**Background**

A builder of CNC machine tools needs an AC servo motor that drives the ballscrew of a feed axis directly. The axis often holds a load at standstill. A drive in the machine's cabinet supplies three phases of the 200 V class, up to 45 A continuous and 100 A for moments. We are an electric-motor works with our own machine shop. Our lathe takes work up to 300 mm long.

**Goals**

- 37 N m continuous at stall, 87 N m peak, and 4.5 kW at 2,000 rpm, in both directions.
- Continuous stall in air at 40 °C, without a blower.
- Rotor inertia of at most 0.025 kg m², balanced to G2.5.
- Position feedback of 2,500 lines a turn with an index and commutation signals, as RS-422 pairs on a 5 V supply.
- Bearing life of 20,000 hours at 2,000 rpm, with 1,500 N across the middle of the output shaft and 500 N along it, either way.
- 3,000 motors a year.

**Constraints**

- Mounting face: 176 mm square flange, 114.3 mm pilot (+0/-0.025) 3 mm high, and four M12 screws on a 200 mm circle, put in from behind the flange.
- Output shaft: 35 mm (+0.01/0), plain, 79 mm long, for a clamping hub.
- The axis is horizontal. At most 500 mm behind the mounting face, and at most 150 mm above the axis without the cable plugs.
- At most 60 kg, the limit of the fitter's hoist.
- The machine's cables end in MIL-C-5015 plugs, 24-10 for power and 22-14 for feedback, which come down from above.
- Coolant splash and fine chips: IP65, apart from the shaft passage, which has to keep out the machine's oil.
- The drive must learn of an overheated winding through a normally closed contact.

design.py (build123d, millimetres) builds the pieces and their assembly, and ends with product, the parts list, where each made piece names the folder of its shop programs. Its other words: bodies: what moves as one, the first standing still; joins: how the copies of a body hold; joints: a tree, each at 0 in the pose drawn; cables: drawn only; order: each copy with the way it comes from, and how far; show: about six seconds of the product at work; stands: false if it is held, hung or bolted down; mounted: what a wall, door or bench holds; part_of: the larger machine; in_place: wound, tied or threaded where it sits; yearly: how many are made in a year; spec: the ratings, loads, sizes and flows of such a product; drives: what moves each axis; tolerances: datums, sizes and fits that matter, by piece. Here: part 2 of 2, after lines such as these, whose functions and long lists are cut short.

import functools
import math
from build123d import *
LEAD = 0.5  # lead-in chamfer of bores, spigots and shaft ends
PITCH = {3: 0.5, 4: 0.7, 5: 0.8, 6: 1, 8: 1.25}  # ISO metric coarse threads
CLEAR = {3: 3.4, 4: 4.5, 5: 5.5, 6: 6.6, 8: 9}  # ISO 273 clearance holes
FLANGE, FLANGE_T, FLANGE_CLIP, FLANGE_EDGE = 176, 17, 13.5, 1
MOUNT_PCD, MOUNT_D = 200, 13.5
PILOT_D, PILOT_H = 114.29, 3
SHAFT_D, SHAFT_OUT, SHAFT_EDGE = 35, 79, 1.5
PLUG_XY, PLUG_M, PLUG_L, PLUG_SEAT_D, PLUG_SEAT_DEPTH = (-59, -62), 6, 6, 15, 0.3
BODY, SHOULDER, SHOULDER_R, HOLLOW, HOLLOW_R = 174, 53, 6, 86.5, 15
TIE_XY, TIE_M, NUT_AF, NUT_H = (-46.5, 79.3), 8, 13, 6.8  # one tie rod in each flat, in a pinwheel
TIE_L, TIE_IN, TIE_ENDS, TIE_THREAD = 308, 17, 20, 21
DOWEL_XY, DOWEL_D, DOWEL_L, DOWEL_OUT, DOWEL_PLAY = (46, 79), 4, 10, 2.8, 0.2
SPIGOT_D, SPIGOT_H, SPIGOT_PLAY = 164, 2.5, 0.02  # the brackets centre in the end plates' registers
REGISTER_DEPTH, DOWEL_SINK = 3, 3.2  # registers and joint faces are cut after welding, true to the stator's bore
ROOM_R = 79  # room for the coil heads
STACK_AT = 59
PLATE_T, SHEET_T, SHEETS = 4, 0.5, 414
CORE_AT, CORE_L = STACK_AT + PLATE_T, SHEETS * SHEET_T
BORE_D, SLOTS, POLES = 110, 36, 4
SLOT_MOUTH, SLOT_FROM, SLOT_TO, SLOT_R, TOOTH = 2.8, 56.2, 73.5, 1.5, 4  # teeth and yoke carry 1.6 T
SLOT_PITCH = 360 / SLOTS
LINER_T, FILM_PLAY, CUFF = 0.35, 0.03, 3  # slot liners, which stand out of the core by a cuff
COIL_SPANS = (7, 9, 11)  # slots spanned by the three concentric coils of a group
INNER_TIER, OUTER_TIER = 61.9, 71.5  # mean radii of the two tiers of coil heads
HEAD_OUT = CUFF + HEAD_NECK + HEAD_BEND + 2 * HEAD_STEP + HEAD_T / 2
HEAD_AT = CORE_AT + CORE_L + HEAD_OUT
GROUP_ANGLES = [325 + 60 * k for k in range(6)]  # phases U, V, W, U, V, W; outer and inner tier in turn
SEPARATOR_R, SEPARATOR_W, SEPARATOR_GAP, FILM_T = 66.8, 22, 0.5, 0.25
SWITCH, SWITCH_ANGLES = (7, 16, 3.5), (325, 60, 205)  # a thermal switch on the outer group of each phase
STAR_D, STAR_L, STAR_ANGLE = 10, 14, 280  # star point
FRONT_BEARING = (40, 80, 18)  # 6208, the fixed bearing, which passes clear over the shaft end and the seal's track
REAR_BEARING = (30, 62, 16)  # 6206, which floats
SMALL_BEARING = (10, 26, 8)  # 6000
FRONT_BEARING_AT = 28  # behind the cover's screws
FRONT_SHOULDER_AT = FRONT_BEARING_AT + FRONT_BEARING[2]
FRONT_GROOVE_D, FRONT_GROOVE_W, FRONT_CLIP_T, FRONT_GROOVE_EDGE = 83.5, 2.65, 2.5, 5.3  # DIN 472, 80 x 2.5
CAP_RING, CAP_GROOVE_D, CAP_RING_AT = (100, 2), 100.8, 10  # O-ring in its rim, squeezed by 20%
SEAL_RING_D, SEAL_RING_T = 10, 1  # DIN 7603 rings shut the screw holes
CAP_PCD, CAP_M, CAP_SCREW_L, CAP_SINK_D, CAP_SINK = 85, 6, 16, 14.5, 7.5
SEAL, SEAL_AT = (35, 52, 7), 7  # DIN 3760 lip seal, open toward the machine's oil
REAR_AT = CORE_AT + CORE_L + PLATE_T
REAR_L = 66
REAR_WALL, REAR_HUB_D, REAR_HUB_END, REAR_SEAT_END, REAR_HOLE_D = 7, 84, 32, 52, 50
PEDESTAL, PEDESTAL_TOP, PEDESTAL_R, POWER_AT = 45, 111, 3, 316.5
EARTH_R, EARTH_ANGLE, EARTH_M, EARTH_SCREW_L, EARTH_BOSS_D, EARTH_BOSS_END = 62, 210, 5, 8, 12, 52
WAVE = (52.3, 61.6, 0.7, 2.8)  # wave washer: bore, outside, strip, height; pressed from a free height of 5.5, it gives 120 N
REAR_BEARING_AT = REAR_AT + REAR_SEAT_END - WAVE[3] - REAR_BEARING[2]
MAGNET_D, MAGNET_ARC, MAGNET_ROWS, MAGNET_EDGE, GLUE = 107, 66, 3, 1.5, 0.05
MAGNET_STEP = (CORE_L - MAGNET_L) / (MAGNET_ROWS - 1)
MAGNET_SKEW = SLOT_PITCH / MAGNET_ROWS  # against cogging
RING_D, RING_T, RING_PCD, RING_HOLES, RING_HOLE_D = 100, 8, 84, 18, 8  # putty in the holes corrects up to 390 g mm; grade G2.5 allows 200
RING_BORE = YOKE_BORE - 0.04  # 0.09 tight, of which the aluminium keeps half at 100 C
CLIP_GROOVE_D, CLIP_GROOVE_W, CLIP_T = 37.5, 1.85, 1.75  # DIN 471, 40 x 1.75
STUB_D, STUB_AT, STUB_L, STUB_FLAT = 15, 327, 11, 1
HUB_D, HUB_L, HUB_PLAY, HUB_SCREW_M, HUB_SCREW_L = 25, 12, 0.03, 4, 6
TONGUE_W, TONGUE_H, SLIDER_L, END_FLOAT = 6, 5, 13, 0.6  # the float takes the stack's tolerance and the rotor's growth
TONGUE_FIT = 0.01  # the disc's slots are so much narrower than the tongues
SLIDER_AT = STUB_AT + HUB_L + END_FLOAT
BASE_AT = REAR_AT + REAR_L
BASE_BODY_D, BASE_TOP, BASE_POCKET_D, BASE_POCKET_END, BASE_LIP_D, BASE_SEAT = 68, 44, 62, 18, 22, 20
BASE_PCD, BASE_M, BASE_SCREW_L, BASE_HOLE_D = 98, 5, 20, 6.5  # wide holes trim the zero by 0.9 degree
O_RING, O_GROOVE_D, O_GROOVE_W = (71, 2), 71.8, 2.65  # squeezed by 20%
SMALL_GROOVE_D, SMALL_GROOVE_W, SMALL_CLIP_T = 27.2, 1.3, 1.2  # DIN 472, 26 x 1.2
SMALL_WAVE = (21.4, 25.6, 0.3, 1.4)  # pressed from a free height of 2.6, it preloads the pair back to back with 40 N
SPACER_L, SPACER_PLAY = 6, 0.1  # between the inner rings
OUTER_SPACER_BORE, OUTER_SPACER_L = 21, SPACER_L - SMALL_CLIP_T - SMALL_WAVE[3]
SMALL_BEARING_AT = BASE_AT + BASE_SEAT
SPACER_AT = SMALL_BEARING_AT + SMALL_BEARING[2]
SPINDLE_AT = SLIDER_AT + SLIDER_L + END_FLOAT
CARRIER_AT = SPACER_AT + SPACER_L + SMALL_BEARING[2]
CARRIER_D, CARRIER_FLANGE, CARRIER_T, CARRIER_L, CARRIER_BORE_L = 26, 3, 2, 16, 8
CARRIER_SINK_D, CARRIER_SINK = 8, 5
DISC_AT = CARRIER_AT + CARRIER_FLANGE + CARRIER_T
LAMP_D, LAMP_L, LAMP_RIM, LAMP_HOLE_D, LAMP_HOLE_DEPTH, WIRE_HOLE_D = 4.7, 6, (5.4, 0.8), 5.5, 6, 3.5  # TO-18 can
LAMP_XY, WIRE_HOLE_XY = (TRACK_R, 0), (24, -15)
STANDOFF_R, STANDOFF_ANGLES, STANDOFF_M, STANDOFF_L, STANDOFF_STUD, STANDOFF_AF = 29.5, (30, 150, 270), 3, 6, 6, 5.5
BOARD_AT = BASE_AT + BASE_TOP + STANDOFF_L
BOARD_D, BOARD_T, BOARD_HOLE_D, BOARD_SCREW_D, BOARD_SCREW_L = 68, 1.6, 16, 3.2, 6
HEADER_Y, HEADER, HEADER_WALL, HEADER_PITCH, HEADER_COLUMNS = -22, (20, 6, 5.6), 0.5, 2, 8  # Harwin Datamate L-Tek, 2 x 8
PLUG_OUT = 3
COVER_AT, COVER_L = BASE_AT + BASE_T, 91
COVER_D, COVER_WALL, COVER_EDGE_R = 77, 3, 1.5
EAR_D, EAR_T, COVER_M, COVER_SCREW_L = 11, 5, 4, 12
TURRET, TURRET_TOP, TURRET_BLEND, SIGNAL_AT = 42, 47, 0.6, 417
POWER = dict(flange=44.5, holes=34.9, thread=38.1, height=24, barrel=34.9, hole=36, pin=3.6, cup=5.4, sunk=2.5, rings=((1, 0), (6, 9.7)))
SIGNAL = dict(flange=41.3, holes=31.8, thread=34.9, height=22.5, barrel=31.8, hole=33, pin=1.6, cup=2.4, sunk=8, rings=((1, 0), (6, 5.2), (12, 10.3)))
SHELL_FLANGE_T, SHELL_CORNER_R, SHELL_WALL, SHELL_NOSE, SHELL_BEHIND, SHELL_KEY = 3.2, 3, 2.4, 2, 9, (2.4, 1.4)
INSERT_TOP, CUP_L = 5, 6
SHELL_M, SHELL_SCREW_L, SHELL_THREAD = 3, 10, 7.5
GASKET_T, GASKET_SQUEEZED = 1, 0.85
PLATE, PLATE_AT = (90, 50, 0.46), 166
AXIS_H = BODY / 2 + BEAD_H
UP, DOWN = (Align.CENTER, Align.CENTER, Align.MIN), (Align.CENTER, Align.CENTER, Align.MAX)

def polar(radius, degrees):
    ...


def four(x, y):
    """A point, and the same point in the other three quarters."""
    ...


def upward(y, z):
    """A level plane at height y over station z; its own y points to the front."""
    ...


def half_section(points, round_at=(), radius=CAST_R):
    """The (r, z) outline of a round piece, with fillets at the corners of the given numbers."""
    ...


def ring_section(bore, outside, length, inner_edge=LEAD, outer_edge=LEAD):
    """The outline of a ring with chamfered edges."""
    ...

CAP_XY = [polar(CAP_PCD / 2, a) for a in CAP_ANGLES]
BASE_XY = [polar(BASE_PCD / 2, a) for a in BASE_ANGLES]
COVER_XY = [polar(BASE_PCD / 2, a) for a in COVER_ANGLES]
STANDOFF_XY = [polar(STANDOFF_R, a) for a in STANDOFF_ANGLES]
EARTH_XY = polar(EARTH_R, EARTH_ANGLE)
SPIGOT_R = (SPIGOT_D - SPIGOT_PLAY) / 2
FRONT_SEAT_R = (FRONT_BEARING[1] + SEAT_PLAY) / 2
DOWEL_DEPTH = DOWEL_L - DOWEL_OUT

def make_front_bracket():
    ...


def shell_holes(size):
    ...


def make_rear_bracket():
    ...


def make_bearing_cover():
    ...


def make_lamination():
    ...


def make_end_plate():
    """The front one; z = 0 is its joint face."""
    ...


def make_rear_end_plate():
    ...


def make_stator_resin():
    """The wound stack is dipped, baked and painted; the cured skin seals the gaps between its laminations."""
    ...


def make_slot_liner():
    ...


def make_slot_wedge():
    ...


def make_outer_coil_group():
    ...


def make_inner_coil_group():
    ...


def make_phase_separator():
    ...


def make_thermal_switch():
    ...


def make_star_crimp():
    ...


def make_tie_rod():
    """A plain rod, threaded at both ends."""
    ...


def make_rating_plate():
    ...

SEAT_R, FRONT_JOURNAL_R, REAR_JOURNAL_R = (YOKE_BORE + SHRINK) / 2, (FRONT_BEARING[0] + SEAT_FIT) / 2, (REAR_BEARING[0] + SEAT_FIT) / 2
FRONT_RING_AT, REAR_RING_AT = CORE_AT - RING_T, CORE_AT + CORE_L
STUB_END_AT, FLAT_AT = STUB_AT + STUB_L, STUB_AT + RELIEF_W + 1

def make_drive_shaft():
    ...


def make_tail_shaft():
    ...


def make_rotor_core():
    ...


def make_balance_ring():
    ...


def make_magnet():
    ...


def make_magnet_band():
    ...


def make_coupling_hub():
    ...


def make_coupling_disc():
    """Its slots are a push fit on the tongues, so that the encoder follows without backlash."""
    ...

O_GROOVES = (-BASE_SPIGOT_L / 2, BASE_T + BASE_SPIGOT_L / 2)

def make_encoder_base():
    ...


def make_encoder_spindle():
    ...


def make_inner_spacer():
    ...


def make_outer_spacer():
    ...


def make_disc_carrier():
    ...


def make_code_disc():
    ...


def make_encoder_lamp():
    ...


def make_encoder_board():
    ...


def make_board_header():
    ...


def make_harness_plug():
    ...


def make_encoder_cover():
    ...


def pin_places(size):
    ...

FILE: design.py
def shell_flange(size):
    with BuildSketch() as flange:
        RectangleRounded(size["flange"], size["flange"], SHELL_CORNER_R)
        with Locations(*shell_holes(size)):
            Circle(CLEAR[SHELL_M] / 2, mode=Mode.SUBTRACT)
    return flange.sketch


def gasket(size):
    with BuildPart() as sheet:
        extrude(shell_flange(size), GASKET_T)
        Hole(size["hole"] / 2)
    return sheet.part


def shell(size):
    r, top, barrel = size["thread"] / 2, size["height"], size["barrel"] / 2
    with BuildPart() as body:
        extrude(shell_flange(size), SHELL_FLANGE_T)
        revolve(half_section([(0, -SHELL_BEHIND), (barrel, -SHELL_BEHIND), (barrel, 0), (r + 1, 0), (r + 1, SHELL_FLANGE_T + LEAD), (r, SHELL_FLANGE_T + 1 + LEAD),
                              (r, top - SHELL_NOSE - 1), (r - 1, top - SHELL_NOSE), (r - 1, top), (0, top)]), Axis.Z)
        Hole(barrel - SHELL_WALL)
        with Locations((0, 0, INSERT_TOP)):
            Cylinder(r - SHELL_WALL, top, align=UP, mode=Mode.SUBTRACT)
        with Locations((r - SHELL_WALL, 0, INSERT_TOP)):  # polarising key
            Box(2 * SHELL_KEY[1], SHELL_KEY[0], top - INSERT_TOP - 1, align=UP)
    return body.part


def insert(size):
    with BuildPart() as body:
        with Locations((0, 0, INSERT_TOP)):
            Cylinder(size["barrel"] / 2 - SHELL_WALL, INSERT_TOP + SHELL_BEHIND, align=DOWN)
        with Locations(*pin_places(size)):
            Hole(size["pin"] / 2)
    return body.part


def contact(size):
    """A pin with the cup that takes its wire."""
    with BuildPart() as pin:
        with Locations((0, 0, -SHELL_BEHIND)):
            Cylinder(size["pin"] / 2, size["height"] + SHELL_BEHIND - size["sunk"], align=UP)
            fillet(pin.edges().sort_by(Axis.Z)[-1], 0.4 * size["pin"])
            Cylinder(size["cup"] / 2, CUP_L, align=DOWN)
    return pin.part


def make_power_gasket():
    return gasket(POWER)


def make_signal_gasket():
    return gasket(SIGNAL)


def make_power_shell():
    return shell(POWER)


def make_signal_shell():
    return shell(SIGNAL)


def make_power_insert():
    return insert(POWER)


def make_signal_insert():
    return insert(SIGNAL)


def make_power_pin():
    return contact(POWER)


def make_signal_pin():
    return contact(SIGNAL)


# ---------------------------------------------------------------- standard parts

SOCKET_HEAD = {4: (7, 3), 5: (8.5, 4), 6: (10, 5)}  # ISO 4762: head and key
PAN_D, PAN_H, PAN_FLAT, CROSS = 5.6, 2.4, 3.2, (3, 0.7, 1.5)  # ISO 7045, M3
LOCK_WASHER = {3: (6.2, 0.8, 1.3), 4: (7.6, 0.9, 1.5), 5: (9.2, 1.2, 1.8)}  # DIN 127 B: outside, thickness, width
WASHER_HOLE, WASHER_D, WASHER_T = 8.2, 16, 1.4  # NF E 25-511 serrated conical contact washer, M8, as the nut presses it flat
SERRATED_HOLE, SERRATED_D, SERRATED_T, SERRATED_TEETH = 3.2, 6, 0.4, 9  # DIN 6798 A, M3, pressed flat
LUG_HOLE, LUG_W, LUG_T, LUG_L, LUG_TUBE, LUG_BORE, LUG_BARREL = 5.3, 9.5, 1.7, 23, 5.5, 3.8, 8
LUG_END = LUG_L - LUG_W / 2


def cap_screw(size, length):
    head, key = SOCKET_HEAD[size]
    with BuildPart() as screw:
        Cylinder(head / 2, size, align=UP)
        chamfer(screw.edges().sort_by(Axis.Z)[-1], size / 12)
        Cylinder(size / 2, length, align=DOWN)
        chamfer(screw.edges().sort_by(Axis.Z)[0], min(0.12 * size, 0.6))
        with BuildSketch(Plane.XY.offset(size)):
            RegularPolygon(key / 2, 6, major_radius=False)
        extrude(amount=-0.55 * size, mode=Mode.SUBTRACT)
    return screw.part


def pan_screw(size, length):
    with BuildPart() as screw:
        Cylinder(PAN_D / 2, PAN_H, align=UP)
        fillet(screw.edges().sort_by(Axis.Z)[-1], (PAN_D - PAN_FLAT) / 2)
        Cylinder(size / 2, length, align=DOWN)
        chamfer(screw.edges().sort_by(Axis.Z)[0], 0.12 * size)
        with Locations((0, 0, PAN_H)), PolarLocations(0, 2, angular_range=180):
            Box(*CROSS, align=DOWN, mode=Mode.SUBTRACT)
    return screw.part


def set_screw(size, length):
    with BuildPart() as screw:
        Cylinder(size / 2, length, align=DOWN)
        chamfer(screw.edges().sort_by(Axis.Z)[0], min(0.12 * size, 0.6))
        with BuildSketch():
            RegularPolygon(size / 4, 6, major_radius=False)
        extrude(amount=-0.39 * length, mode=Mode.SUBTRACT)
    return screw.part


def make_tie_nut():
    flat, corner, edge = NUT_AF / 2, 0.6 * NUT_AF, 1
    with BuildPart() as nut:
        with BuildSketch():
            RegularPolygon(flat, 6, major_radius=False)
        extrude(amount=NUT_H)
        revolve(half_section([(TIE_M / 2, 0), (flat - 0.05, 0), (corner, edge), (corner, NUT_H - edge), (flat - 0.05, NUT_H), (TIE_M / 2, NUT_H)]), Axis.Z, mode=Mode.INTERSECT)
    return nut.part


def make_tie_washer():
    with BuildPart() as washer:
        Cylinder(WASHER_D / 2, WASHER_T, align=UP)
        Hole(WASHER_HOLE / 2)
    return washer.part


def make_sealing_ring():
    with BuildPart() as ring:
        Cylinder(SEAL_RING_D / 2, SEAL_RING_T, align=UP)
        Hole(CAP_M / 2 + 0.1)
    return ring.part


def lock_washer(size):
    outside, thickness, width = LOCK_WASHER[size]
    with BuildPart() as washer:
        Cylinder(outside / 2, thickness, align=UP)
        Hole(outside / 2 - width)
        with Locations(Location((outside / 2, 0, thickness / 2), (30, 0, 0))):
            Box(outside / 2, 0.12 * width + 0.1, 4 * thickness, mode=Mode.SUBTRACT)
    return washer.part


def make_serrated_washer():
    with BuildPart() as washer:
        with BuildSketch():
            Circle(SERRATED_D / 2)
            Circle(SERRATED_HOLE / 2, mode=Mode.SUBTRACT)
            with PolarLocations(SERRATED_D / 2, SERRATED_TEETH):
                Rectangle(3 * SERRATED_T, SERRATED_T, mode=Mode.SUBTRACT)
        extrude(amount=SERRATED_T)
    return washer.part


def bearing_ring(size, outer, balls=9):
    """The inner ring with the balls, or the outer ring with its raceway and both seals."""
    bore, outside, width = size
    room, edge = outside - bore, 1 if bore > 20 else 0.3
    land, pitch, ball = bore + 0.32 * room, (bore + outside) / 4, 0.15 * room
    with BuildPart() as ring:
        revolve(half_section(ring_section(land + 0.6, outside, width, 0, edge) if outer else ring_section(bore, land, width, edge, 0)), Axis.Z)
        with Locations((0, 0, width / 2)):
            if balls and outer:
                Cylinder(outside / 2 - 0.16 * room, 0.8 * width, mode=Mode.SUBTRACT)
                Torus(pitch, ball + 0.03, mode=Mode.SUBTRACT)
            elif balls:
                with PolarLocations(pitch, balls):
                    Sphere(ball)
    return ring.part


def make_dowel():
    with BuildPart() as pin:
        Cylinder(DOWEL_D / 2, DOWEL_L, align=UP)
        chamfer(pin.edges().filter_by(GeomType.CIRCLE), DOWEL_D / 10)
    return pin.part


def make_shaft_seal():
    r, room, w = SEAL[0] / 2, (SEAL[1] - SEAL[0]) / 2, SEAL[2]
    case = [(0.93, 0), (1, 0.1), (1, 0.9), (0.93, 1), (0.76, 1), (0.72, 0.95), (0.72, 0.28)]
    lip = [(0.3, 0.28), (0.25, 0.42), (0.3, 0.56), (0.3, 0.76), (0.36, 0.8), (0.36, 0.88), (0.3, 0.95), (0.23, 0.95), (0, 0.72), (0.205, 0.28), (0.22, 0)]
    with BuildPart() as seal:
        with BuildSketch(Plane.XZ):
            Polygon(*[(r + a * room, b * w) for a, b in case], *[(r + a * w, b * w) for a, b in lip], align=None)
            with Locations((r + 0.34 * w, 0.66 * w)):
                Circle(0.07 * w)  # garter spring
        revolve(axis=Axis.Z)
    return seal.part


def wave_washer(bore, outside, strip, height):
    wave = (height - strip) / 2
    rims = [Edge.make_spline([(*polar(d / 2, a), wave + wave * math.cos(math.radians(3 * a))) for a in range(0, 360, 10)], periodic=True) for d in (bore, outside)]
    with BuildPart() as washer:
        extrude(Face.make_surface_from_curves(*rims), amount=strip, dir=(0, 0, 1))
    return washer.part


def make_shaft_circlip():
    inner, lug, back, hole, gap = CLIP_GROOVE_D / 2, 6, 4.4, 2.5, 5.6
    with BuildPart() as ring:
        with BuildSketch():
            with Locations((0, 0.2 * back)):
                Circle(inner + 0.8 * back)
            Rectangle(3 * gap, 2 * inner, align=(Align.CENTER, Align.MAX))
            Circle(inner + lug, mode=Mode.INTERSECT)
            Circle(inner, mode=Mode.SUBTRACT)
            Rectangle(gap, 2 * inner, align=(Align.CENTER, Align.MAX), mode=Mode.SUBTRACT)
            with GridLocations(2 * gap, 0, 2, 1), Locations((0, -inner - hole)):
                Circle(hole / 2, mode=Mode.SUBTRACT)
        extrude(amount=CLIP_T)
    return ring.part


def bore_circlip(groove, thickness, lug, back, hole, gap):
    outer = groove / 2
    with BuildPart() as ring:
        with BuildSketch():
            Circle(outer)
            with Locations((0, -0.2 * back)):
                Circle(outer - 0.8 * back, mode=Mode.SUBTRACT)
            with Locations((0, -outer)):
                Rectangle(gap + 4 * hole, 2 * lug + 1)
            Circle(outer, mode=Mode.INTERSECT)
            Rectangle(gap, 2 * outer, align=(Align.CENTER, Align.MAX), mode=Mode.SUBTRACT)
            with GridLocations(gap + 2 * hole, 0, 2, 1), Locations((0, lug - outer - hole / 2)):
                Circle(hole / 2, mode=Mode.SUBTRACT)
        extrude(amount=thickness)
    return ring.part


def make_bore_circlip():
    return bore_circlip(SMALL_GROOVE_D, SMALL_CLIP_T, lug=4.7, back=2.8, hole=2, gap=5.3)


def make_bracket_circlip():
    return bore_circlip(FRONT_GROOVE_D, FRONT_CLIP_T, lug=8.5, back=7, hole=3, gap=10)


def o_ring(bore, cord):
    with BuildPart() as ring:
        Torus((bore + cord) / 2, cord / 2)
    return ring.part


def make_standoff():
    with BuildPart() as standoff:
        with BuildSketch():
            RegularPolygon(STANDOFF_AF / 2, 6, major_radius=False, rotation=30)
        extrude(amount=STANDOFF_L)
        with Locations((0, 0, STANDOFF_L)):
            Cylinder(STANDOFF_M / 2, 0.75 * STANDOFF_L, align=DOWN, mode=Mode.SUBTRACT)
        Cylinder(STANDOFF_M / 2, STANDOFF_STUD, align=DOWN)
        chamfer(standoff.edges().group_by(Axis.Z)[0], 0.3)
    return standoff.part


def make_earth_lug():
    with BuildPart() as lug:
        with BuildSketch():
            Circle(LUG_W / 2)
            Rectangle(LUG_END - LUG_BARREL + 1, LUG_TUBE, align=(Align.MIN, Align.CENTER))
            Circle(LUG_HOLE / 2, mode=Mode.SUBTRACT)
        extrude(amount=LUG_T)
        with Locations(Location((LUG_END, 0, LUG_TUBE / 2), (0, 90, 0))):
            Cylinder(LUG_TUBE / 2 - 0.05, LUG_BARREL, align=DOWN)
            Cylinder(LUG_BORE / 2, LUG_BARREL - 1, align=DOWN, mode=Mode.SUBTRACT)
    return lug.part


# ---------------------------------------------------------------- places

MOTOR = Location(Plane((0, 0, AXIS_H), x_dir=(-1, 0, 0), z_dir=(0, 1, 0)))
FLIP = Rot(180, 0, 0)
LUG_ANGLE = EARTH_ANGLE + 102


def at(station, x=0, y=0, turn=0):
    """A place on the motor: so far behind the flange face, beside and above the axis, turned about it."""
    return MOTOR * Pos(x, y, station) * Rot(0, 0, turn)


def on_top(station, height):
    return MOTOR * Location(upward(height, station))


POWER_SEAT, SIGNAL_SEAT = PEDESTAL_TOP + GASKET_SQUEEZED, TURRET_TOP + GASKET_SQUEEZED

if __name__ == "__main__":
    lamination, switch, liner, wedge, separator = make_lamination(), make_thermal_switch(), make_slot_liner(), make_slot_wedge(), make_phase_separator()
    outer_group, inner_group, magnet, balance_ring = make_outer_coil_group(), make_inner_coil_group(), make_magnet(), make_balance_ring()
    dowel, spigot_ring, standoff, power_pin, signal_pin = make_dowel(), o_ring(*O_RING), make_standoff(), make_power_pin(), make_signal_pin()
    tie_rod, tie_washer, tie_nut, serrated_washer = make_tie_rod(), make_tie_washer(), make_tie_nut(), make_serrated_washer()
    retainer_screw, sealing_ring = cap_screw(CAP_M, CAP_SCREW_L), make_sealing_ring()
    base_screw, m5_washer = cap_screw(BASE_M, BASE_SCREW_L), lock_washer(BASE_M)
    m4_screw, m4_washer = cap_screw(COVER_M, COVER_SCREW_L), lock_washer(COVER_M)
    shell_screw, board_screw, m3_washer = pan_screw(SHELL_M, SHELL_SCREW_L), pan_screw(STANDOFF_M, BOARD_SCREW_L), lock_washer(SHELL_M)
    over_m3, over_m4 = Pos(0, 0, LOCK_WASHER[SHELL_M][1]), Pos(0, 0, LOCK_WASHER[COVER_M][1])
    small_inner, small_outer = bearing_ring(SMALL_BEARING, False, balls=0), bearing_ring(SMALL_BEARING, True, balls=0)
    power, signal = on_top(POWER_AT, POWER_SEAT), on_top(SIGNAL_AT, SIGNAL_SEAT)
    earth = at(REAR_AT + EARTH_BOSS_END, *EARTH_XY, LUG_ANGLE) * FLIP
    core_middle = CORE_AT + CORE_L / 2
    board_seats = [at(BOARD_AT + BOARD_T, *xy) for xy in STANDOFF_XY]
    shell_seats = [place * Pos(*xy, SHELL_FLANGE_T) for place, size in ((power, POWER), (signal, SIGNAL)) for xy in shell_holes(size)]
    m4_seats = [*[at(COVER_AT + EAR_T, *xy) for xy in COVER_XY], at(CARRIER_AT + CARRIER_L - CARRIER_SINK)]
    small_seats = [at(SMALL_BEARING_AT), at(SPACER_AT + SPACER_L)]
    assembly = Compound(children=[
        at(0) * make_front_bracket(),  # Front bracket-1
        at(PLUG_SEAT_DEPTH, *PLUG_XY) * FLIP * set_screw(PLUG_M, PLUG_L),  # Flange plug-1
        at(0) * make_bearing_cover(),  # Bearing cover-1
        at(CAP_RING_AT) * o_ring(*CAP_RING),  # Cover O-ring-1
        at(SEAL_AT + SEAL[2]) * FLIP * make_shaft_seal(),  # Shaft seal-1
        *[at(CAP_SINK, *xy) * FLIP * sealing_ring for xy in CAP_XY],  # Sealing ring
        *[at(CAP_SINK - SEAL_RING_T, *xy) * FLIP * retainer_screw for xy in CAP_XY],  # Retainer screw
        at(FRONT_BEARING_AT) * bearing_ring(FRONT_BEARING, True),  # Front bearing outer ring-1
        at(FRONT_BEARING_AT) * bearing_ring(FRONT_BEARING, False),  # Front bearing inner ring-1
        at(FRONT_SHOULDER_AT) * make_bracket_circlip(),  # Bracket circlip-1
        at(FRONT_BEARING_AT - CLIP_T) * make_shaft_circlip(),  # Shaft circlip-1
        at(0) * make_drive_shaft(),  # Drive shaft-1
        at(0) * make_tail_shaft(),  # Tail shaft-1
        at(CORE_AT) * make_rotor_core(),  # Rotor core-1
        *[at(station) * balance_ring for station in (FRONT_RING_AT, REAR_RING_AT)],  # Balance ring
        *[at(CORE_AT + row * MAGNET_STEP, turn=360 / POLES * pole + row * MAGNET_SKEW) * magnet for row in range(MAGNET_ROWS) for pole in range(POLES)],  # Magnet
        at(CORE_AT) * make_magnet_band(),  # Magnet band-1
        at(REAR_BEARING_AT) * bearing_ring(REAR_BEARING, True),  # Rear bearing outer ring-1
        at(REAR_BEARING_AT) * bearing_ring(REAR_BEARING, False),  # Rear bearing inner ring-1
        at(REAR_BEARING_AT + REAR_BEARING[2]) * wave_washer(*WAVE),  # Wave washer-1
        at(STACK_AT) * make_end_plate(),  # End plate-1
        at(REAR_AT) * make_rear_end_plate(),  # Rear end plate-1
        *[at(CORE_AT + k * SHEET_T) * lamination for k in range(SHEETS)],  # Stator lamination
        at(CORE_AT) * make_stator_resin(),  # Stator resin-1
        *[at(CORE_AT, turn=k * SLOT_PITCH) * liner for k in range(SLOTS)],  # Slot liner
        *[at(CORE_AT + CORE_L + CUFF, turn=k * SLOT_PITCH) * Pos(SLOT_FROM + FILM_PLAY, 0) * Rot(0, 90, 0) * wedge for k in range(SLOTS)],  # Slot wedge
        *[at(core_middle, turn=angle) * outer_group for angle in GROUP_ANGLES[0::2]],  # Outer coil group
        *[at(core_middle, turn=angle) * inner_group for angle in GROUP_ANGLES[1::2]],  # Inner coil group
        *[at(station) * separator for station in (CORE_AT - HEAD_OUT, HEAD_AT - SEPARATOR_W)],  # Phase separator
        *[at(HEAD_AT, *polar(OUTER_TIER, angle), angle) * switch for angle in SWITCH_ANGLES],  # Thermal switch
        at(HEAD_AT, *polar(INNER_TIER, STAR_ANGLE), STAR_ANGLE) * make_star_crimp(),  # Star crimp-1
        at(PLATE_AT, BODY / 2) * Rot(0, 90, 0) * make_rating_plate(),  # Rating plate-1
        *[at(station, *DOWEL_XY) * dowel for station in (STACK_AT - DOWEL_DEPTH, REAR_AT - DOWEL_OUT)],  # Dowel
        at(REAR_AT) * make_rear_bracket(),  # Rear bracket-1
        *[at(BASE_AT, *xy) * tie_washer for xy in four(*TIE_XY)],  # Tie washer
        *[at(STACK_AT - TIE_IN, *xy) * tie_rod for xy in four(*TIE_XY)],  # Tie rod
        *[at(BASE_AT + WASHER_T, *xy) * tie_nut for xy in four(*TIE_XY)],  # Tie nut
        earth * make_earth_lug(),  # Earth lug-1
        *[at(COVER_AT, *xy) * m5_washer for xy in BASE_XY],  # Lock washer M5
        earth * Pos(0, 0, LUG_T) * m5_washer,  # Lock washer M5-5
        earth * Pos(0, 0, LUG_T + LOCK_WASHER[EARTH_M][1]) * cap_screw(EARTH_M, EARTH_SCREW_L),  # Earth screw-1
        on_top(POWER_AT, PEDESTAL_TOP) * make_power_gasket(),  # Power gasket-1
        power * make_power_shell(),  # Power receptacle-1
        power * make_power_insert(),  # Power insert-1
        *[power * Pos(*xy) * power_pin for xy in pin_places(POWER)],  # Power pin
        at(STUB_AT) * make_coupling_hub(),  # Coupling hub-1
        on_top(STUB_AT + HUB_L / 2, STUB_D / 2 - STUB_FLAT + HUB_SCREW_L) * set_screw(HUB_SCREW_M, HUB_SCREW_L),  # Hub set screw-1
        at(SLIDER_AT) * make_coupling_disc(),  # Coupling disc-1
        at(BASE_AT) * make_encoder_base(),  # Encoder base-1
        *[at(BASE_AT + z) * spigot_ring for z in O_GROOVES],  # O-ring
        *[at(COVER_AT + LOCK_WASHER[BASE_M][1], *xy) * base_screw for xy in BASE_XY],  # Encoder screw
        *[seat * small_outer for seat in small_seats],  # Encoder bearing outer ring
        *[seat * small_inner for seat in small_seats],  # Encoder bearing inner ring
        at(SPACER_AT) * make_bore_circlip(),  # Bore circlip-1
        at(SPACER_AT) * make_inner_spacer(),  # Inner spacer-1
        at(SPACER_AT + SMALL_CLIP_T) * make_outer_spacer(),  # Outer spacer-1
        at(SPACER_AT + SMALL_CLIP_T + OUTER_SPACER_L) * wave_washer(*SMALL_WAVE),  # Encoder wave washer-1
        at(SPINDLE_AT) * make_encoder_spindle(),  # Encoder spindle-1
        at(CARRIER_AT) * make_disc_carrier(),  # Disc carrier-1
        at(DISC_AT) * make_code_disc(),  # Code disc-1
        at(BASE_AT + BASE_TOP - LAMP_HOLE_DEPTH, *LAMP_XY) * make_encoder_lamp(),  # Encoder lamp-1
        *[at(BASE_AT + BASE_TOP, *xy) * standoff for xy in STANDOFF_XY],  # Standoff
        at(BOARD_AT) * make_encoder_board(),  # Encoder board-1
        *[seat * over_m3 * board_screw for seat in board_seats],  # Board screw
        at(BOARD_AT + BOARD_T, 0, HEADER_Y) * make_board_header(),  # Board header-1
        at(BOARD_AT + BOARD_T, 0, HEADER_Y) * make_harness_plug(),  # Harness plug-1
        at(COVER_AT) * make_encoder_cover(),  # Encoder cover-1
        *[seat * m4_washer for seat in m4_seats],  # Lock washer M4
        *[seat * over_m4 * m4_screw for seat in m4_seats],  # Screw M4
        on_top(SIGNAL_AT, TURRET_TOP) * make_signal_gasket(),  # Signal gasket-1
        signal * make_signal_shell(),  # Signal receptacle-1
        signal * make_signal_insert(),  # Signal insert-1
        *[signal * Pos(*xy) * signal_pin for xy in pin_places(SIGNAL)],  # Signal pin
        *[seat * m3_washer for seat in board_seats],  # Lock washer M3
        *[seat * serrated_washer for seat in shell_seats],  # Serrated washer
        *[seat * Pos(0, 0, SERRATED_T) * shell_screw for seat in shell_seats],  # Receptacle screw
    ])

# ---------------------------------------------------------------- wiring

PHASE_D, LINK_D, THERMAL_D, SIGNAL_D = 4.4, 4.2, 1.4, 1  # over the insulation
REARWARD, FORWARD, TOP = [0, 1, 0], [0, -1, 0], [0, 0, 1]


def spot(x, y, station):
    return Vector(-x, station, AXIS_H + y)


def cable(d, colour, corners):
    """A cable on the frame along straight runs (x, y, station), bent at each corner."""
    points, radius = [spot(*c) for c in corners], 3.2 * d
    way = [(points[0], (points[1] - points[0]).normalized())]
    for a, b, c in zip(points, points[1:], points[2:]):
        u, v = (b - a).normalized(), (c - b).normalized()
        half = math.radians(u.get_angle(v)) / 2
        tangent, bulge = radius * math.tan(half), radius * (1 / math.cos(half) - 1)
        way += [(b - u * tangent, u), (b + (v - u).normalized() * bulge, (u + v).normalized()), (b + v * tangent, v)]
    way.append((points[-1], (points[-1] - points[-2]).normalized()))
    return {"d": d, "finish": f"{colour} plastic", "through": [["frame", [round(n, 2) for n in p], [round(n, 3) for n in u]] for p, u in way]}


def link(colour, *stops):
    """A sleeved coil end that is laced along the rear coil heads, through (radius, angle) stops."""
    return cable(LINK_D, colour, [(*polar(r, a), HEAD_AT + LINK_D / 2) for r, a in stops])


def cup(size, k):
    """Where a wire enters the cup of pin k."""
    x, y = pin_places(size)[k]
    seat, station = (POWER_SEAT, POWER_AT) if size is POWER else (SIGNAL_SEAT, SIGNAL_AT)
    return x, seat - SHELL_BEHIND - CUP_L, station - y


def below(point, y):
    return point[0], y, point[2]


def beside(radius, angle, across, along):
    """A point on a part that lies along the coil heads."""
    return tuple(a + b for a, b in zip(polar(radius + across, angle), polar(along, angle + 90)))


def around(radius, start, end, station):
    """Corners round the axis, about 20 degrees apart."""
    count = max(round(abs(end - start) / 20), 1)
    return [(*polar(radius, start + (end - start) * k / count), station) for k in range(count + 1)]


def lead(colour, run, pin, low):
    """A power lead: along its run round the rear hub, then from the height low up through the pedestal."""
    return cable(PHASE_D, colour, [*run, below(cup(POWER, pin), low), cup(POWER, pin)])


def phase_run(tier, angle, layer, end):
    """From a coil's end back to its layer, and along the bracket's wall to the angle end."""
    station = LEAD_AT + layer * LEAD_STEP
    return [(*polar(tier, angle), HEAD_AT), (*polar(tier, angle), station), *around(LEAD_R, angle - 25, end, station)]


def switch_end(angle, side):
    """A thermal switch has a lead at each end."""
    return [(*beside(OUTER_TIER, angle, 0, side * (SWITCH[1] / 2 + run)), SWITCH_AT) for run in (0, 3)]


def thermal_link(start, end):
    """From one switch to the next, outside the coil heads."""
    return cable(THERMAL_D, "yellow", [*switch_end(start, -1), *around(THERMAL_R, start - 16, end + 16, SWITCH_AT), *switch_end(end, 1)[::-1]])


def thermal_wire(angle, side, pin):
    """From the last switch, in a folded loop beside the hub, to the power receptacle."""
    x, y, station = cup(POWER, pin)
    outer, inner = THERMAL_LOOP_R
    start, fold = angle + 14 * side, angle - 45 * side
    loop = [(*polar(OUTER_TIER - 3, start), THERMAL_AT), *around(outer, start - 4 * side, fold, THERMAL_AT), *around(inner, fold, 90 - 22 * side, THERMAL_AT)]
    return cable(THERMAL_D, "yellow", [*switch_end(angle, side), *loop, (x, inner, THERMAL_AT), (x, ROOM_R, THERMAL_AT), (x, BODY / 2, station), (x, y, station)])

def harness_wire(n, pin):
    """From the plug, in a folded loop, to the signal receptacle; the plug's lower row takes the outer way."""
    x, out = (n // 2 - (HEADER_COLUMNS - 1) / 2) * HEADER_PITCH, (0.5 - n % 2) * HEADER_PITCH
    y, back, front = HEADER_Y - out, LOOP_BACK + out, LOOP_FRONT + out
    return cable(SIGNAL_D, "grey", [(x, y, PLUG_TOP), (x, y, back), (x, out - 8, back), (x, out - 8, front), (x, 2, front), below(cup(SIGNAL, pin), 26), cup(SIGNAL, pin)])


U_PIN, V_PIN, W_PIN, EARTH_PIN, THERMAL_PINS = 4, 0, 5, 6, (2, 3)
LEAD_R, LEAD_AT, LEAD_STEP = 74, HEAD_AT + 3.3 * PHASE_D, PHASE_D + 0.4
EARTH_LEAD_R, EARTH_LEAD_AT, LUG_AT = 67, REAR_AT + REAR_L - REAR_WALL - 3, REAR_AT + EARTH_BOSS_END - LUG_TUBE / 2
THERMAL_R, THERMAL_LOOP_R = 77.3, (58, 47)
SWITCH_AT, STAR_AT, THERMAL_AT = HEAD_AT + SWITCH[2] / 2, HEAD_AT + LINK_D / 2, HEAD_AT + LINK_D + 3
ACROSS = sorted(range(3, 19), key=lambda k: round(cup(SIGNAL, k)[0], 1))
HARNESS_PINS = [k for pair in zip(ACROSS[0::2], ACROSS[1::2]) for k in sorted(pair, key=lambda k: -cup(SIGNAL, k)[2])]
PLUG_TOP = BOARD_AT + BOARD_T + HEADER[2] + PLUG_OUT
LOOP_FRONT, LOOP_BACK = PLUG_TOP + 4, COVER_AT + COVER_L - COVER_WALL - 4
LAMP_LOOP = BASE_AT + BASE_POCKET_END - 6
LUG_RUN = [(*[a + b for a, b in zip(EARTH_XY, polar(run, LUG_ANGLE))], LUG_AT) for run in (LUG_END, LUG_END + 14)]

# Supply: the drive in the machine's cabinet, which is left out; it holds the fuses and the stop circuit.
#   Power, 3 x 200 V, 37 A continuous and 87 A peak: size 8 pins, 5.5 mm2 leads, two coil groups in series, star point.
#   Earth: a size 8 pin, a 5.5 mm2 lead and a lug on its own screw in the rear bracket. The joint faces are bare metal, free of resin and sealant, and the tie rods
#     press them together with 50 kN; serrated washers bond the rods and both receptacles' shells. Nuts, washers and screws get their paint after they are tight.
#   Thermal switches, 24 V 10 mA: one on each phase, in series between two pins of the power receptacle; when one opens, the drive stops.
#   Encoder, 5 V 0.25 A: two wires of the harness feed the board, which feeds the lamp; twelve carry A, B, Z, U, V, W as RS-422 pairs; two are return and screen.
# Each power lead ends in a pin that is crimped on at the bench and pushed into the keyed insert, and comes out again for service; the two thin thermal wires are soldered into theirs.
# The leads go the long way round the hub, so that they draw 50 out of the pedestal; the harness lets the cover come off the plug.
cables = [
    lead("red", phase_run(OUTER_TIER, 280, 0, 130), U_PIN, 60),
    lead("white", phase_run(INNER_TIER, 342, 1, 142), V_PIN, 50),
    lead("black", phase_run(OUTER_TIER, 400, 2, 128), W_PIN, 61),
    lead("green", [*LUG_RUN, *around(EARTH_LEAD_R, 265, 410, EARTH_LEAD_AT)], EARTH_PIN, 61),
    link("red", (73, 10), (71, 22), (66, 34), (65, 50), (65, 67), (65, 84), (65, 100)),
    link("white", (60, 72), (60, 86), (60, 100), (63, 115), (69, 130), (69.5, 145), (69.5, 160)),
    link("black", (74.5, 132), (74.5, 146), (74.5, 162), (69, 176), (65, 190), (65, 205), (64, 220)),
    cable(LINK_D, "red", [(*polar(59.7, a), STAR_AT) for a in range(192, 260, 13)] + [(*beside(INNER_TIER, STAR_ANGLE, -2.2, -STAR_L / 2), STAR_AT)]),
    cable(LINK_D, "white", [(*polar(OUTER_TIER, 248), STAR_AT), (*polar(66, 262), STAR_AT), (*beside(INNER_TIER, STAR_ANGLE, 2.2, -STAR_L / 2), STAR_AT)]),
    cable(LINK_D, "black", [(*polar(INNER_TIER, 310), STAR_AT), (*polar(INNER_TIER + 1, 297), STAR_AT), (*beside(INNER_TIER, STAR_ANGLE, 0, STAR_L / 2), STAR_AT)]),
    thermal_wire(SWITCH_ANGLES[1], 1, THERMAL_PINS[0]),
    thermal_link(SWITCH_ANGLES[1] + 360, SWITCH_ANGLES[0]),
    thermal_link(SWITCH_ANGLES[0], SWITCH_ANGLES[2]),
    thermal_wire(SWITCH_ANGLES[2], -1, THERMAL_PINS[1]),
    *[harness_wire(n, pin) for n, pin in enumerate(HARNESS_PINS)],
    *[cable(SIGNAL_D, colour, [(LAMP_XY[0] + dx, LAMP_XY[1], BASE_AT + BASE_TOP - LAMP_HOLE_DEPTH), (LAMP_XY[0] + dx, LAMP_XY[1], LAMP_LOOP),
                               (WIRE_HOLE_XY[0] + dx, WIRE_HOLE_XY[1], LAMP_LOOP), (WIRE_HOLE_XY[0] + dx, WIRE_HOLE_XY[1], BOARD_AT)]) for colour, dx in (("red", 1), ("black", -1))],
]

# ---------------------------------------------------------------- product


def copies(name, count, first=1):
    return [f"{name}-{k}" for k in range(first, first + count)]


def put(what, way, travel):
    return {"put": [what] if isinstance(what, str) else what, "from": list(way), "travel": travel}


def wound(what):
    return {"put": [what], "in_place": "wound"}


def thread(size, start, way, depth):
    return {"male": False, "d": size, "pitch": PITCH[size], "from": list(start), "to": [a + depth * b for a, b in zip(start, way)]}


def made(folder, material, finish, **more):
    return {"folder": folder, "material": material, "finish": finish, **more}


def bought(name, material, finish, grams, **more):
    return {"bought": name, "material": material, "finish": finish, "grams": grams, **more}


def screw(standard, size, length, finish="blackened steel"):
    return {"bought": f"{standard} M{size}x{length}", "finish": finish}


PAINT, OLIVE = "#6f6978 paint", "#6b655c paint"
POWER_UNIT, SIGNAL_UNIT = "MIL-C-5015 box receptacle CA3102E24-10P-F80, 7 size 8 crimp pins, 46 A", "MIL-C-5015 box receptacle MS3102A22-14P, 19 size 16 pins"
WIRE = "enamelled copper winding wire 1.3 mm, class F, wound into the slots"
STACK = ["End plate-1", *copies("Stator lamination", SHEETS), "Rear end plate-1"]
MAGNETS = copies("Magnet", POLES * MAGNET_ROWS)
GROUPS = [f"{tier} coil group-{k}" for k in (1, 2, 3) for tier in ("Outer", "Inner")]
SWITCHES = copies("Thermal switch", len(SWITCH_ANGLES))
POWER_PARTS = ["Power receptacle-1", "Power insert-1", *copies("Power pin", len(pin_places(POWER)))]
SIGNAL_PARTS = ["Signal receptacle-1", "Signal insert-1", *copies("Signal pin", len(pin_places(SIGNAL)))]
SHAFT_TIP = list(spot(0, 0, -SHAFT_OUT))
UPZ, DOWNZ = (0, 0, 1), (0, 0, -1)
ON_PILOT, FRONT_BEARING_MIDDLE = [0, PILOT_D / 2, -PILOT_H / 2], FRONT_BEARING_AT + FRONT_BEARING[2] / 2
K5 = [-0.008, 0.001]  # keeps the shaft's bearing seats within k5

product = {
    "name": "AC servo motor, 176 mm flange, 37 N m",
    "yearly": 3000,
    "part_of": "CNC machine tool",
    "stands": False,
    "mounted": ["Front bracket-1"],
    "pieces": {
        "Front bracket": made("front_bracket", "cast iron", "bright steel",  # only its machined faces are bright; its sides are painted like the rear bracket
                              threads=[thread(TIE_M, (*xy, STACK_AT), DOWNZ, TIE_THREAD) for xy in four(*TIE_XY)]),
        "Rear bracket": made("rear_bracket", "cast iron", PAINT),
        "Bearing cover": made("bearing_cover", "aluminium 6061-T6", "aluminium"),
        "Stator lamination": made("stator_lamination", "electrical steel M400-50A", "steel"),
        "End plate": made("end_plate", "mild steel S235", PAINT),
        "Rear end plate": made("rear_end_plate", "mild steel S235", PAINT),
        "Slot liner": made("slot_liner", "PET", "white plastic"),
        "Slot wedge": made("slot_wedge", "PET", "#d9c9a0 plastic"),
        "Phase separator": made("phase_separator", "PET", "white plastic"),
        "Rating plate": made("rating_plate", "aluminium 1050-H14", "aluminium"),
        "Tie rod": made("tie_rod", "steel C45", "zinc steel", threads=[{**thread(TIE_M, (0, 0, z), way, TIE_ENDS), "male": True} for z, way in ((0, UPZ), (TIE_L, DOWNZ))]),
        "Drive shaft": made("drive_shaft", "steel C45", "bright steel"),
        "Tail shaft": made("tail_shaft", "steel C45", "bright steel"),
        "Rotor core": made("rotor_core", "structural steel S355", "steel"),
        "Balance ring": made("balance_ring", "aluminium 6061-T6", "aluminium"),
        "Coupling hub": made("coupling_hub", "stainless steel 303", "stainless steel"),
        "Encoder base": made("encoder_base", "aluminium 6061-T6", "aluminium"),
        "Encoder spindle": made("encoder_spindle", "stainless steel 303", "stainless steel"),
        "Disc carrier": made("disc_carrier", "stainless steel 303", "stainless steel"),
        "Inner spacer": made("inner_spacer", "stainless steel 303", "stainless steel"),
        "Outer spacer": made("outer_spacer", "stainless steel 303", "stainless steel"),
        "Encoder board": made("encoder_board", "FR4", "green"),
        "Encoder cover": made("encoder_cover", "aluminium A380", PAINT),
        "Power gasket": made("power_gasket", "rubber NBR", "black rubber"),
        "Signal gasket": made("signal_gasket", "rubber NBR", "black rubber"),
        "Outer coil group": bought(WIRE + ", outer tier", "copper", "copper", 915),  # only the wire is bought; the maker winds it on a former and draws it in
        "Inner coil group": bought(WIRE + ", inner tier", "copper", "copper", 880),
        "Stator resin": bought("epoxy impregnating resin, class F, dipped, baked and painted", "epoxy", PAINT, 60),
        "Thermal switch": bought("winding thermal protector, bimetal, opens at 130 C, 250 V 2.5 A", "steel", "white plastic", 2),
        "Star crimp": bought("insulated parallel crimp splice 25 mm2", "copper", "#d9c9a0 plastic", 5),
        "Magnet": bought("sintered NdFeB arc magnet N33UH, 107 x 100 x 68.5, 66 degrees, radially oriented, unmagnetised, 1.15 T, 180 C", "sintered NdFeB", "nickel", 105),
        "Magnet band": bought("glass-fibre banding tape 0.5 mm, epoxy prepreg", "glass fibre", "#d9c9a0 plastic", 63),
        "Front bearing outer ring": bought("ball bearing 6208-2RS C3, 40 x 80 x 18", "bearing steel 100Cr6", "bright steel", 190),
        "Front bearing inner ring": bought("ball bearing 6208-2RS C3, 40 x 80 x 18", "bearing steel 100Cr6", "bright steel", 180),
        "Rear bearing outer ring": bought("ball bearing 6206-2RS C3, 30 x 62 x 16", "bearing steel 100Cr6", "bright steel", 105),
        "Rear bearing inner ring": bought("ball bearing 6206-2RS C3, 30 x 62 x 16", "bearing steel 100Cr6", "bright steel", 95),
        "Encoder bearing outer ring": {"bought": "BEARING 6000"},
        "Encoder bearing inner ring": {"bought": "BEARING 6000"},
        "Shaft seal": bought("rotary shaft seal 35 x 52 x 7, type A, nbr", "rubber", "black rubber", 17.9),
        "Wave washer": bought("wave spring washer for bearing 6206, 61.6 x 52.3 x 0.7, 120 N", "spring steel", "bright steel", 4.6),
        "Encoder wave washer": bought("wave spring washer for bearing 6000, 25.6 x 21.4 x 0.3, 40 N", "spring steel", "bright steel", 0.365, flexible=True),
        "Shaft circlip": bought("shaft circlip DIN 471 40 x 1.75, groove 37.5 x 1.85", "spring steel", "blackened spring steel", 6, flexible=True),
        "Bracket circlip": bought("bore circlip DIN 472 80 x 2.5, groove 83.5 x 2.65", "spring steel", "blackened spring steel", 24.4, flexible=True),
        "Bore circlip": bought("bore circlip DIN 472 26 x 1.2, groove 27.2 x 1.3", "spring steel", "blackened spring steel", 1.6, flexible=True),
        "Dowel": {"bought": f"ISO2338 {DOWEL_D}x{DOWEL_L}"},
        "O-ring": {"bought": f"ORING {O_RING[0]}x{O_RING[1]}"},
        "Cover O-ring": {"bought": f"ORING {CAP_RING[0]}x{CAP_RING[1]}"},
        "Sealing ring": bought("sealing ring DIN 7603 A 6 x 10 x 1, aluminium", "aluminium", "aluminium", 0.13),
        "Coupling disc": bought("Oldham coupling disc 25 mm, PEEK, no backlash, 145 C", "PEEK", "#b8a888 plastic", 5.5),
        "Code disc": bought("glass encoder code disc 39 mm, 2500 lines, index and 4-pole commutation tracks", "glass", "clear", 2.5),
        "Encoder lamp": bought("infrared LED 850 nm with collimating lens, TO-18, 20 mA", "steel", "chrome", 0.3),
        "Board header": bought("board header Harwin Datamate L-Tek, 2 x 8, 2 mm, keyed, latched, gold contacts, 125 C", "PPS-GF40", "black plastic", 1),
        "Harness plug": bought("crimp plug Harwin Datamate L-Tek, 2 x 8, 2 mm, keyed, gold contacts, 125 C", "PPS-GF40", "black plastic", 1.6),
        "Standoff": bought("male-female hexagon standoff M3 x 6 + 6, 5.5 across flats, brass", "brass", "brass", 1.4,
                           threads=[{**thread(STANDOFF_M, (0, 0, -0.75), DOWNZ, STANDOFF_STUD - 0.75), "male": True}, thread(STANDOFF_M, (0, 0, STANDOFF_L), DOWNZ, 0.75 * STANDOFF_L)]),
        "Earth lug": bought("bare ring terminal 6 mm2, M5", "copper, tinned", "tin", 2.2),
        "Power receptacle": bought(POWER_UNIT, "aluminium", OLIVE, 36),
        "Power insert": bought(POWER_UNIT, "bakelite", "black plastic", 12),
        "Power pin": bought(POWER_UNIT, "brass", "silver", 3.5),
        "Signal receptacle": bought(SIGNAL_UNIT, "aluminium", OLIVE, 30),
        "Signal insert": bought(SIGNAL_UNIT, "bakelite", "black plastic", 10),
        "Signal pin": bought(SIGNAL_UNIT, "brass", "silver", 0.7),
        "Lock washer M3": bought("spring lock washer M3, DIN 127 B, 3.1 x 6.2 x 0.8", "zinc steel", "zinc steel", 0.11),
        "Lock washer M4": bought("spring lock washer M4, DIN 127 B, 4.1 x 7.6 x 0.9", "zinc steel", "zinc steel", 0.2),
        "Lock washer M5": bought("spring lock washer M5, DIN 127 B, 5.1 x 9.2 x 1.2", "zinc steel", "zinc steel", 0.4),
        "Serrated washer": bought("serrated lock washer M3, DIN 6798 A, 3.2 x 6 x 0.4, zinc plated", "spring steel", PAINT, 0.06),
        "Tie washer": bought("serrated conical contact washer M8, NF E 25-511 Z, 8.2 x 16 x 1.4", "spring steel", PAINT, 1.6),
        "Tie nut": {"bought": f"ISO4032 M{TIE_M}", "finish": PAINT},
        "Retainer screw": screw("ISO4762", CAP_M, CAP_SCREW_L),
        "Encoder screw": screw("ISO4762", BASE_M, BASE_SCREW_L),
        "Earth screw": screw("ISO4762", EARTH_M, EARTH_SCREW_L, "zinc steel"),
        "Screw M4": screw("ISO4762", COVER_M, COVER_SCREW_L),
        "Receptacle screw": screw("ISO7045", SHELL_M, SHELL_SCREW_L, PAINT),
        "Board screw": screw("ISO7045", STANDOFF_M, BOARD_SCREW_L, "zinc steel"),
        "Flange plug": screw("ISO4026", PLUG_M, PLUG_L, "zinc steel"),
        "Hub set screw": screw("ISO4026", HUB_SCREW_M, HUB_SCREW_L),
    },
    "bodies": {
        "frame": ["Front bracket-1"],
        "rotor": ["Drive shaft-1", "Tail shaft-1", "Rotor core-1", *copies("Balance ring", 2), *MAGNETS, "Magnet band-1",
                  "Front bearing inner ring-1", "Rear bearing inner ring-1", "Shaft circlip-1", "Coupling hub-1", "Hub set screw-1", "Coupling disc-1",
                  "Encoder spindle-1", *copies("Encoder bearing inner ring", 2), "Inner spacer-1", "Disc carrier-1", "Code disc-1", "Lock washer M4-5", "Screw M4-5"],  # the coupling's disc also slides a few hundredths on its tongues
    },
    # A bead of non-setting sealant fills the gap at the floor of each register, inside the bare joint faces; it is left out
    "joins": [
        *[[a, b, "weld"] for a, b in zip(STACK, STACK[1:])],  # eight TIG seams along the stack, pressed on a mandrel; each sheet lies a quarter turn on from the last, which evens out their thickness
        *[[name, "Stator lamination-1", "glue"] for name in copies("Slot liner", SLOTS)],
        *[[wedge, liner, "glue"] for wedge, liner in zip(copies("Slot wedge", SLOTS), copies("Slot liner", SLOTS))],
        *[[name, f"Slot liner-{round(angle / SLOT_PITCH + side * span / 2) % SLOTS + 1}", "glue"] for name, angle in zip(GROUPS, GROUP_ANGLES) for span in COIL_SPANS for side in (-1, 1)],
        *[[name, "Outer coil group-3", "glue"] for name in copies("Phase separator", 2)],  # laced on, then set in the resin
        *[[name, group, "glue"] for name, group in zip(SWITCHES, GROUPS[0::2])],
        ["Star crimp-1", "Inner coil group-3", "glue"],
        ["Stator resin-1", "Stator lamination-1", "glue"],
        ["Rating plate-1", "Stator resin-1", "glue"],
        ["Dowel-1", "Front bracket-1", "press"],
        ["Dowel-2", "Rear bracket-1", "press"],
        ["Shaft seal-1", "Bearing cover-1", "press"],
        ["Tail shaft-1", "Drive shaft-1", "weld"],  # TIG, all round the V, preheated
        ["Rotor core-1", "Drive shaft-1", "press"],  # shrunk on hot, as are the balance rings
        ["Rotor core-1", "Tail shaft-1", "press"],
        ["Balance ring-1", "Drive shaft-1", "press"],
        ["Balance ring-2", "Tail shaft-1", "press"],
        *[[name, "Rotor core-1", "glue"] for name in copies("Balance ring", 2)],  # with the magnets' epoxy
        ["Front bearing inner ring-1", "Drive shaft-1", "press"],
        ["Rear bearing inner ring-1", "Tail shaft-1", "press"],
        *[[name, "Encoder spindle-1", "press"] for name in copies("Encoder bearing inner ring", 2)],
        *[[name, "Encoder base-1", "glue"] for name in copies("Encoder bearing outer ring", 2)],
        *[[name, "Rotor core-1", "glue"] for name in MAGNETS],
        *[["Magnet band-1", name, "glue"] for name in MAGNETS],
        ["Code disc-1", "Disc carrier-1", "glue"],
        ["Encoder lamp-1", "Encoder base-1", "glue"],
        ["Board header-1", "Encoder board-1", "solder"],
        ["Harness plug-1", "Board header-1", "press"],  # its contacts and a friction latch hold it
    ],
    "joints": [{"name": "shaft", "type": "hinge", "on": "frame", "moves": "rotor", "at": list(spot(0, 0, FRONT_BEARING_AT)), "axis": REARWARD}],
    # Warm, 30 turns a phase under 0.64 T give 1.0 N m an ampere and 123 V at 2,000 rpm; the rotor's inertia is 0.020 kg m2
    # 37 A in 0.055 ohm lose 230 W: mounted, in air at 40 C, the frame reaches 80 C and the winding 100 C
    "drives": [{"joint": "shaft", "by": ["Inner coil group-1", "Magnet-1"], "rated": 37, "peak": 87, "speed": 12000, "brake": False}],
    "cables": cables,
    "tolerances": {
        "Front bracket": {"datums": [[0, BODY / 2 - 2, 0], ON_PILOT], "features": [
            {"at": ON_PILOT, "size": [-0.015, 0.01]},  # 114.3 +0/-0.025
            {"at": [0, FRONT_SEAT_R, FRONT_BEARING_MIDDLE], "size": "H6", "position": 0.02},
            {"at": [0, SPIGOT_R, STACK_AT + SPIGOT_H / 2], "size": "h7"}]},
        "Rear bracket": {"features": [{"at": [0, SPIGOT_R, -SPIGOT_H / 2], "size": "h7"}]},
        "End plate": {"features": [{"at": [0, SPIGOT_D / 2, REGISTER_DEPTH / 2], "size": "H7"}]},
        "Rear end plate": {"features": [{"at": [0, SPIGOT_D / 2, -REGISTER_DEPTH / 2], "size": "H7"}]},
        "Drive shaft": {"features": [{"at": [0, SHAFT_D / 2, -SHAFT_OUT / 2], "size": [0, 0.01]}, {"at": [0, FRONT_JOURNAL_R, FRONT_BEARING_MIDDLE], "size": K5}]},
        "Tail shaft": {"features": [{"at": [0, REAR_JOURNAL_R, REAR_BEARING_AT + REAR_BEARING[2] / 2], "size": K5}]},
        "Balance ring": {"features": [{"at": [0, RING_BORE / 2, RING_T / 2], "size": [-0.02, 0.005]}]},  # stays tight on the shaft up to 140 C
        "Coupling hub": {"features": [{"at": [(STUB_D + HUB_D) / 4, side * TONGUE_W / 2, HUB_L + TONGUE_H / 2], "place": TONGUE_FIT} for side in (-1, 1)]},
        "Encoder spindle": {"features": [{"at": [side * TONGUE_W / 2, 0, -TONGUE_H / 2], "place": TONGUE_FIT} for side in (-1, 1)]},
    },
    "order": [
        {"group": "stator", "steps": [
            {"put": [STACK[0]]},
            *[put(name, REARWARD, 10) for name in STACK[1:]],  # welded, then both registers and joint faces are cut from the bore
            put(copies("Slot liner", SLOTS), REARWARD, CORE_L + 10),  # their creased lips spring open for the wires, and the wedges hold them shut
            *[wound(name) for name in GROUPS[0::2]],
            put("Phase separator-1", FORWARD, 30),
            put("Phase separator-2", REARWARD, 30),
            *[wound(name) for name in GROUPS[1::2]],
            put(copies("Slot wedge", SLOTS), REARWARD, CORE_L + 50),
            put([*SWITCHES, "Star crimp-1"], REARWARD, 20),
            {"put": ["Stator resin-1"], "in_place": "poured"},  # dipped and baked with bore, registers and joint faces masked
        ]},
        {"group": "rotor", "steps": [
            {"put": ["Drive shaft-1"]},
            put("Tail shaft-1", REARWARD, 20),  # welded, then all seats are ground between the two outer centres
            put("Balance ring-1", REARWARD, STUB_END_AT - FRONT_RING_AT + 5),
            put("Rotor core-1", REARWARD, STUB_END_AT - CORE_AT + 5),
            put("Balance ring-2", REARWARD, STUB_END_AT - REAR_RING_AT + 5),
            *[put(name, spot(*polar(1, 360 / POLES * (k % POLES) + k // POLES * MAGNET_SKEW + MAGNET_ARC / 2), 0) - spot(0, 0, 0), 40) for k, name in enumerate(MAGNETS)],
            wound("Magnet band-1"),  # the rotor is then balanced, and magnetised whole in a four-pole fixture: north, south, north, south outward
            put(["Rear bearing outer ring-1", "Rear bearing inner ring-1"], REARWARD, 40),
        ]},
        {"group": "bearing cover", "steps": [{"put": ["Bearing cover-1"]}, put("Shaft seal-1", REARWARD, 20), put("Cover O-ring-1", REARWARD, 15)]},
        {"group": "rear end", "steps": [
            {"put": ["Rear bracket-1"]},
            put(["Dowel-2", "Wave washer-1", "Earth lug-1"], FORWARD, 65),
            put("Lock washer M5-5", FORWARD, 65),
            put("Earth screw-1", FORWARD, 65),
        ]},
        {"group": "board", "steps": [{"put": ["Encoder board-1"]}, put("Board header-1", REARWARD, 10)]},
        {"group": "encoder", "steps": [
            {"put": ["Encoder base-1"]},
            put(["Encoder bearing outer ring-1", "Encoder bearing inner ring-1"], REARWARD, 30),
            put(["Bore circlip-1", "Encoder lamp-1"], REARWARD, 20),
            put("Encoder spindle-1", FORWARD, 60),
            put(["Inner spacer-1", "Outer spacer-1"], REARWARD, 25),
            put("Encoder wave washer-1", REARWARD, 20),
            put(["Encoder bearing outer ring-2", "Encoder bearing inner ring-2"], REARWARD, 20),
            put("Disc carrier-1", REARWARD, 15),
            put(["Lock washer M4-5", "Code disc-1", *copies("Standoff", 3)], REARWARD, 20),
            put("Screw M4-5", REARWARD, 20),  # snug only, until the zero is set
            put("@board", REARWARD, 15),
            put(copies("Lock washer M3", 3), REARWARD, 15),
            put(copies("Board screw", 3), REARWARD, 15),
            put("O-ring-1", FORWARD, 10),
            put("O-ring-2", REARWARD, 55),
        ]},
        {"group": "encoder cover", "steps": [
            {"put": ["Encoder cover-1"]},
            put("Signal gasket-1", TOP, 10),
            put(SIGNAL_PARTS, TOP, 25),  # it comes with its harness soldered and tested; the plug drops through the port
            put(copies("Serrated washer", 4, 5), TOP, 25),
            put(copies("Receptacle screw", 4, 5), TOP, 35),
        ]},
        {"put": ["Front bracket-1"]},
        put("Flange plug-1", FORWARD, 15),
        put("Dowel-1", REARWARD, 15),
        put(["Front bearing outer ring-1", "Front bearing inner ring-1"], REARWARD, 45),
        put("Bracket circlip-1", REARWARD, 25),
        put("@rotor", REARWARD, 145),  # pressed in while a tube backs the inner ring
        put("Shaft circlip-1", FORWARD, 110),
        put("@bearing cover", FORWARD, 110),
        put(copies("Sealing ring", 3), FORWARD, 15),
        put(copies("Retainer screw", 3), FORWARD, 30),
        put("Coupling hub-1", REARWARD, 20),
        put("Hub set screw-1", TOP, 10),
        put("@stator", REARWARD, 325),
        put("@rear end", REARWARD, 80),
        put(copies("Tie rod", 4), REARWARD, TIE_L),
        put(copies("Tie washer", 4), REARWARD, 15),
        put(copies("Tie nut", 4), REARWARD, 15),
        put("Power gasket-1", TOP, 10),
        put(POWER_PARTS, TOP, 50),
        put(copies("Serrated washer", 4), TOP, 25),
        put(copies("Receptacle screw", 4), TOP, 35),
        put("Coupling disc-1", REARWARD, 15),
        put("@encoder", REARWARD, 25),
        put(copies("Lock washer M5", 4), REARWARD, 10),
        put(copies("Encoder screw", 4), REARWARD, 25),
        put("Harness plug-1", REARWARD, 15),  # zero: direct current locks the rotor, a spanner turns the disc carrier until U switches, and its screw is tightened
        put("@encoder cover", REARWARD, 60),
        put(copies("Lock washer M4", 4), REARWARD, 10),
        put(copies("Screw M4", 4), REARWARD, 15),
        put("Rating plate-1", (-1, 0, 0), 10),
    ],
    "show": [{"move": {"shaft": 720}, "seconds": 2}, {"move": {"shaft": 630}, "seconds": 1}, {"move": {"shaft": -360}, "seconds": 2}, {"move": {"shaft": 0}, "seconds": 1}],
    "spec": {
        "size": [FLANGE, SHAFT_OUT + COVER_AT + COVER_L, AXIS_H + POWER_SEAT + POWER["height"]],
        "grams": 50000,
        "volts": 200,
        "watts": 4500,
        "mates": [["Front bracket-1", f"PCD {MOUNT_PCD}"]],
        "loads": [{"on": "Drive shaft-1", "newtons": 1500, "way": [0, 0, -1], "at": list(spot(0, 0, -SHAFT_OUT / 2))},
                  {"on": "Drive shaft-1", "newtons": 500, "way": REARWARD, "at": SHAFT_TIP},
                  {"joint": "shaft", "newton_metres": 87}],
    },
}
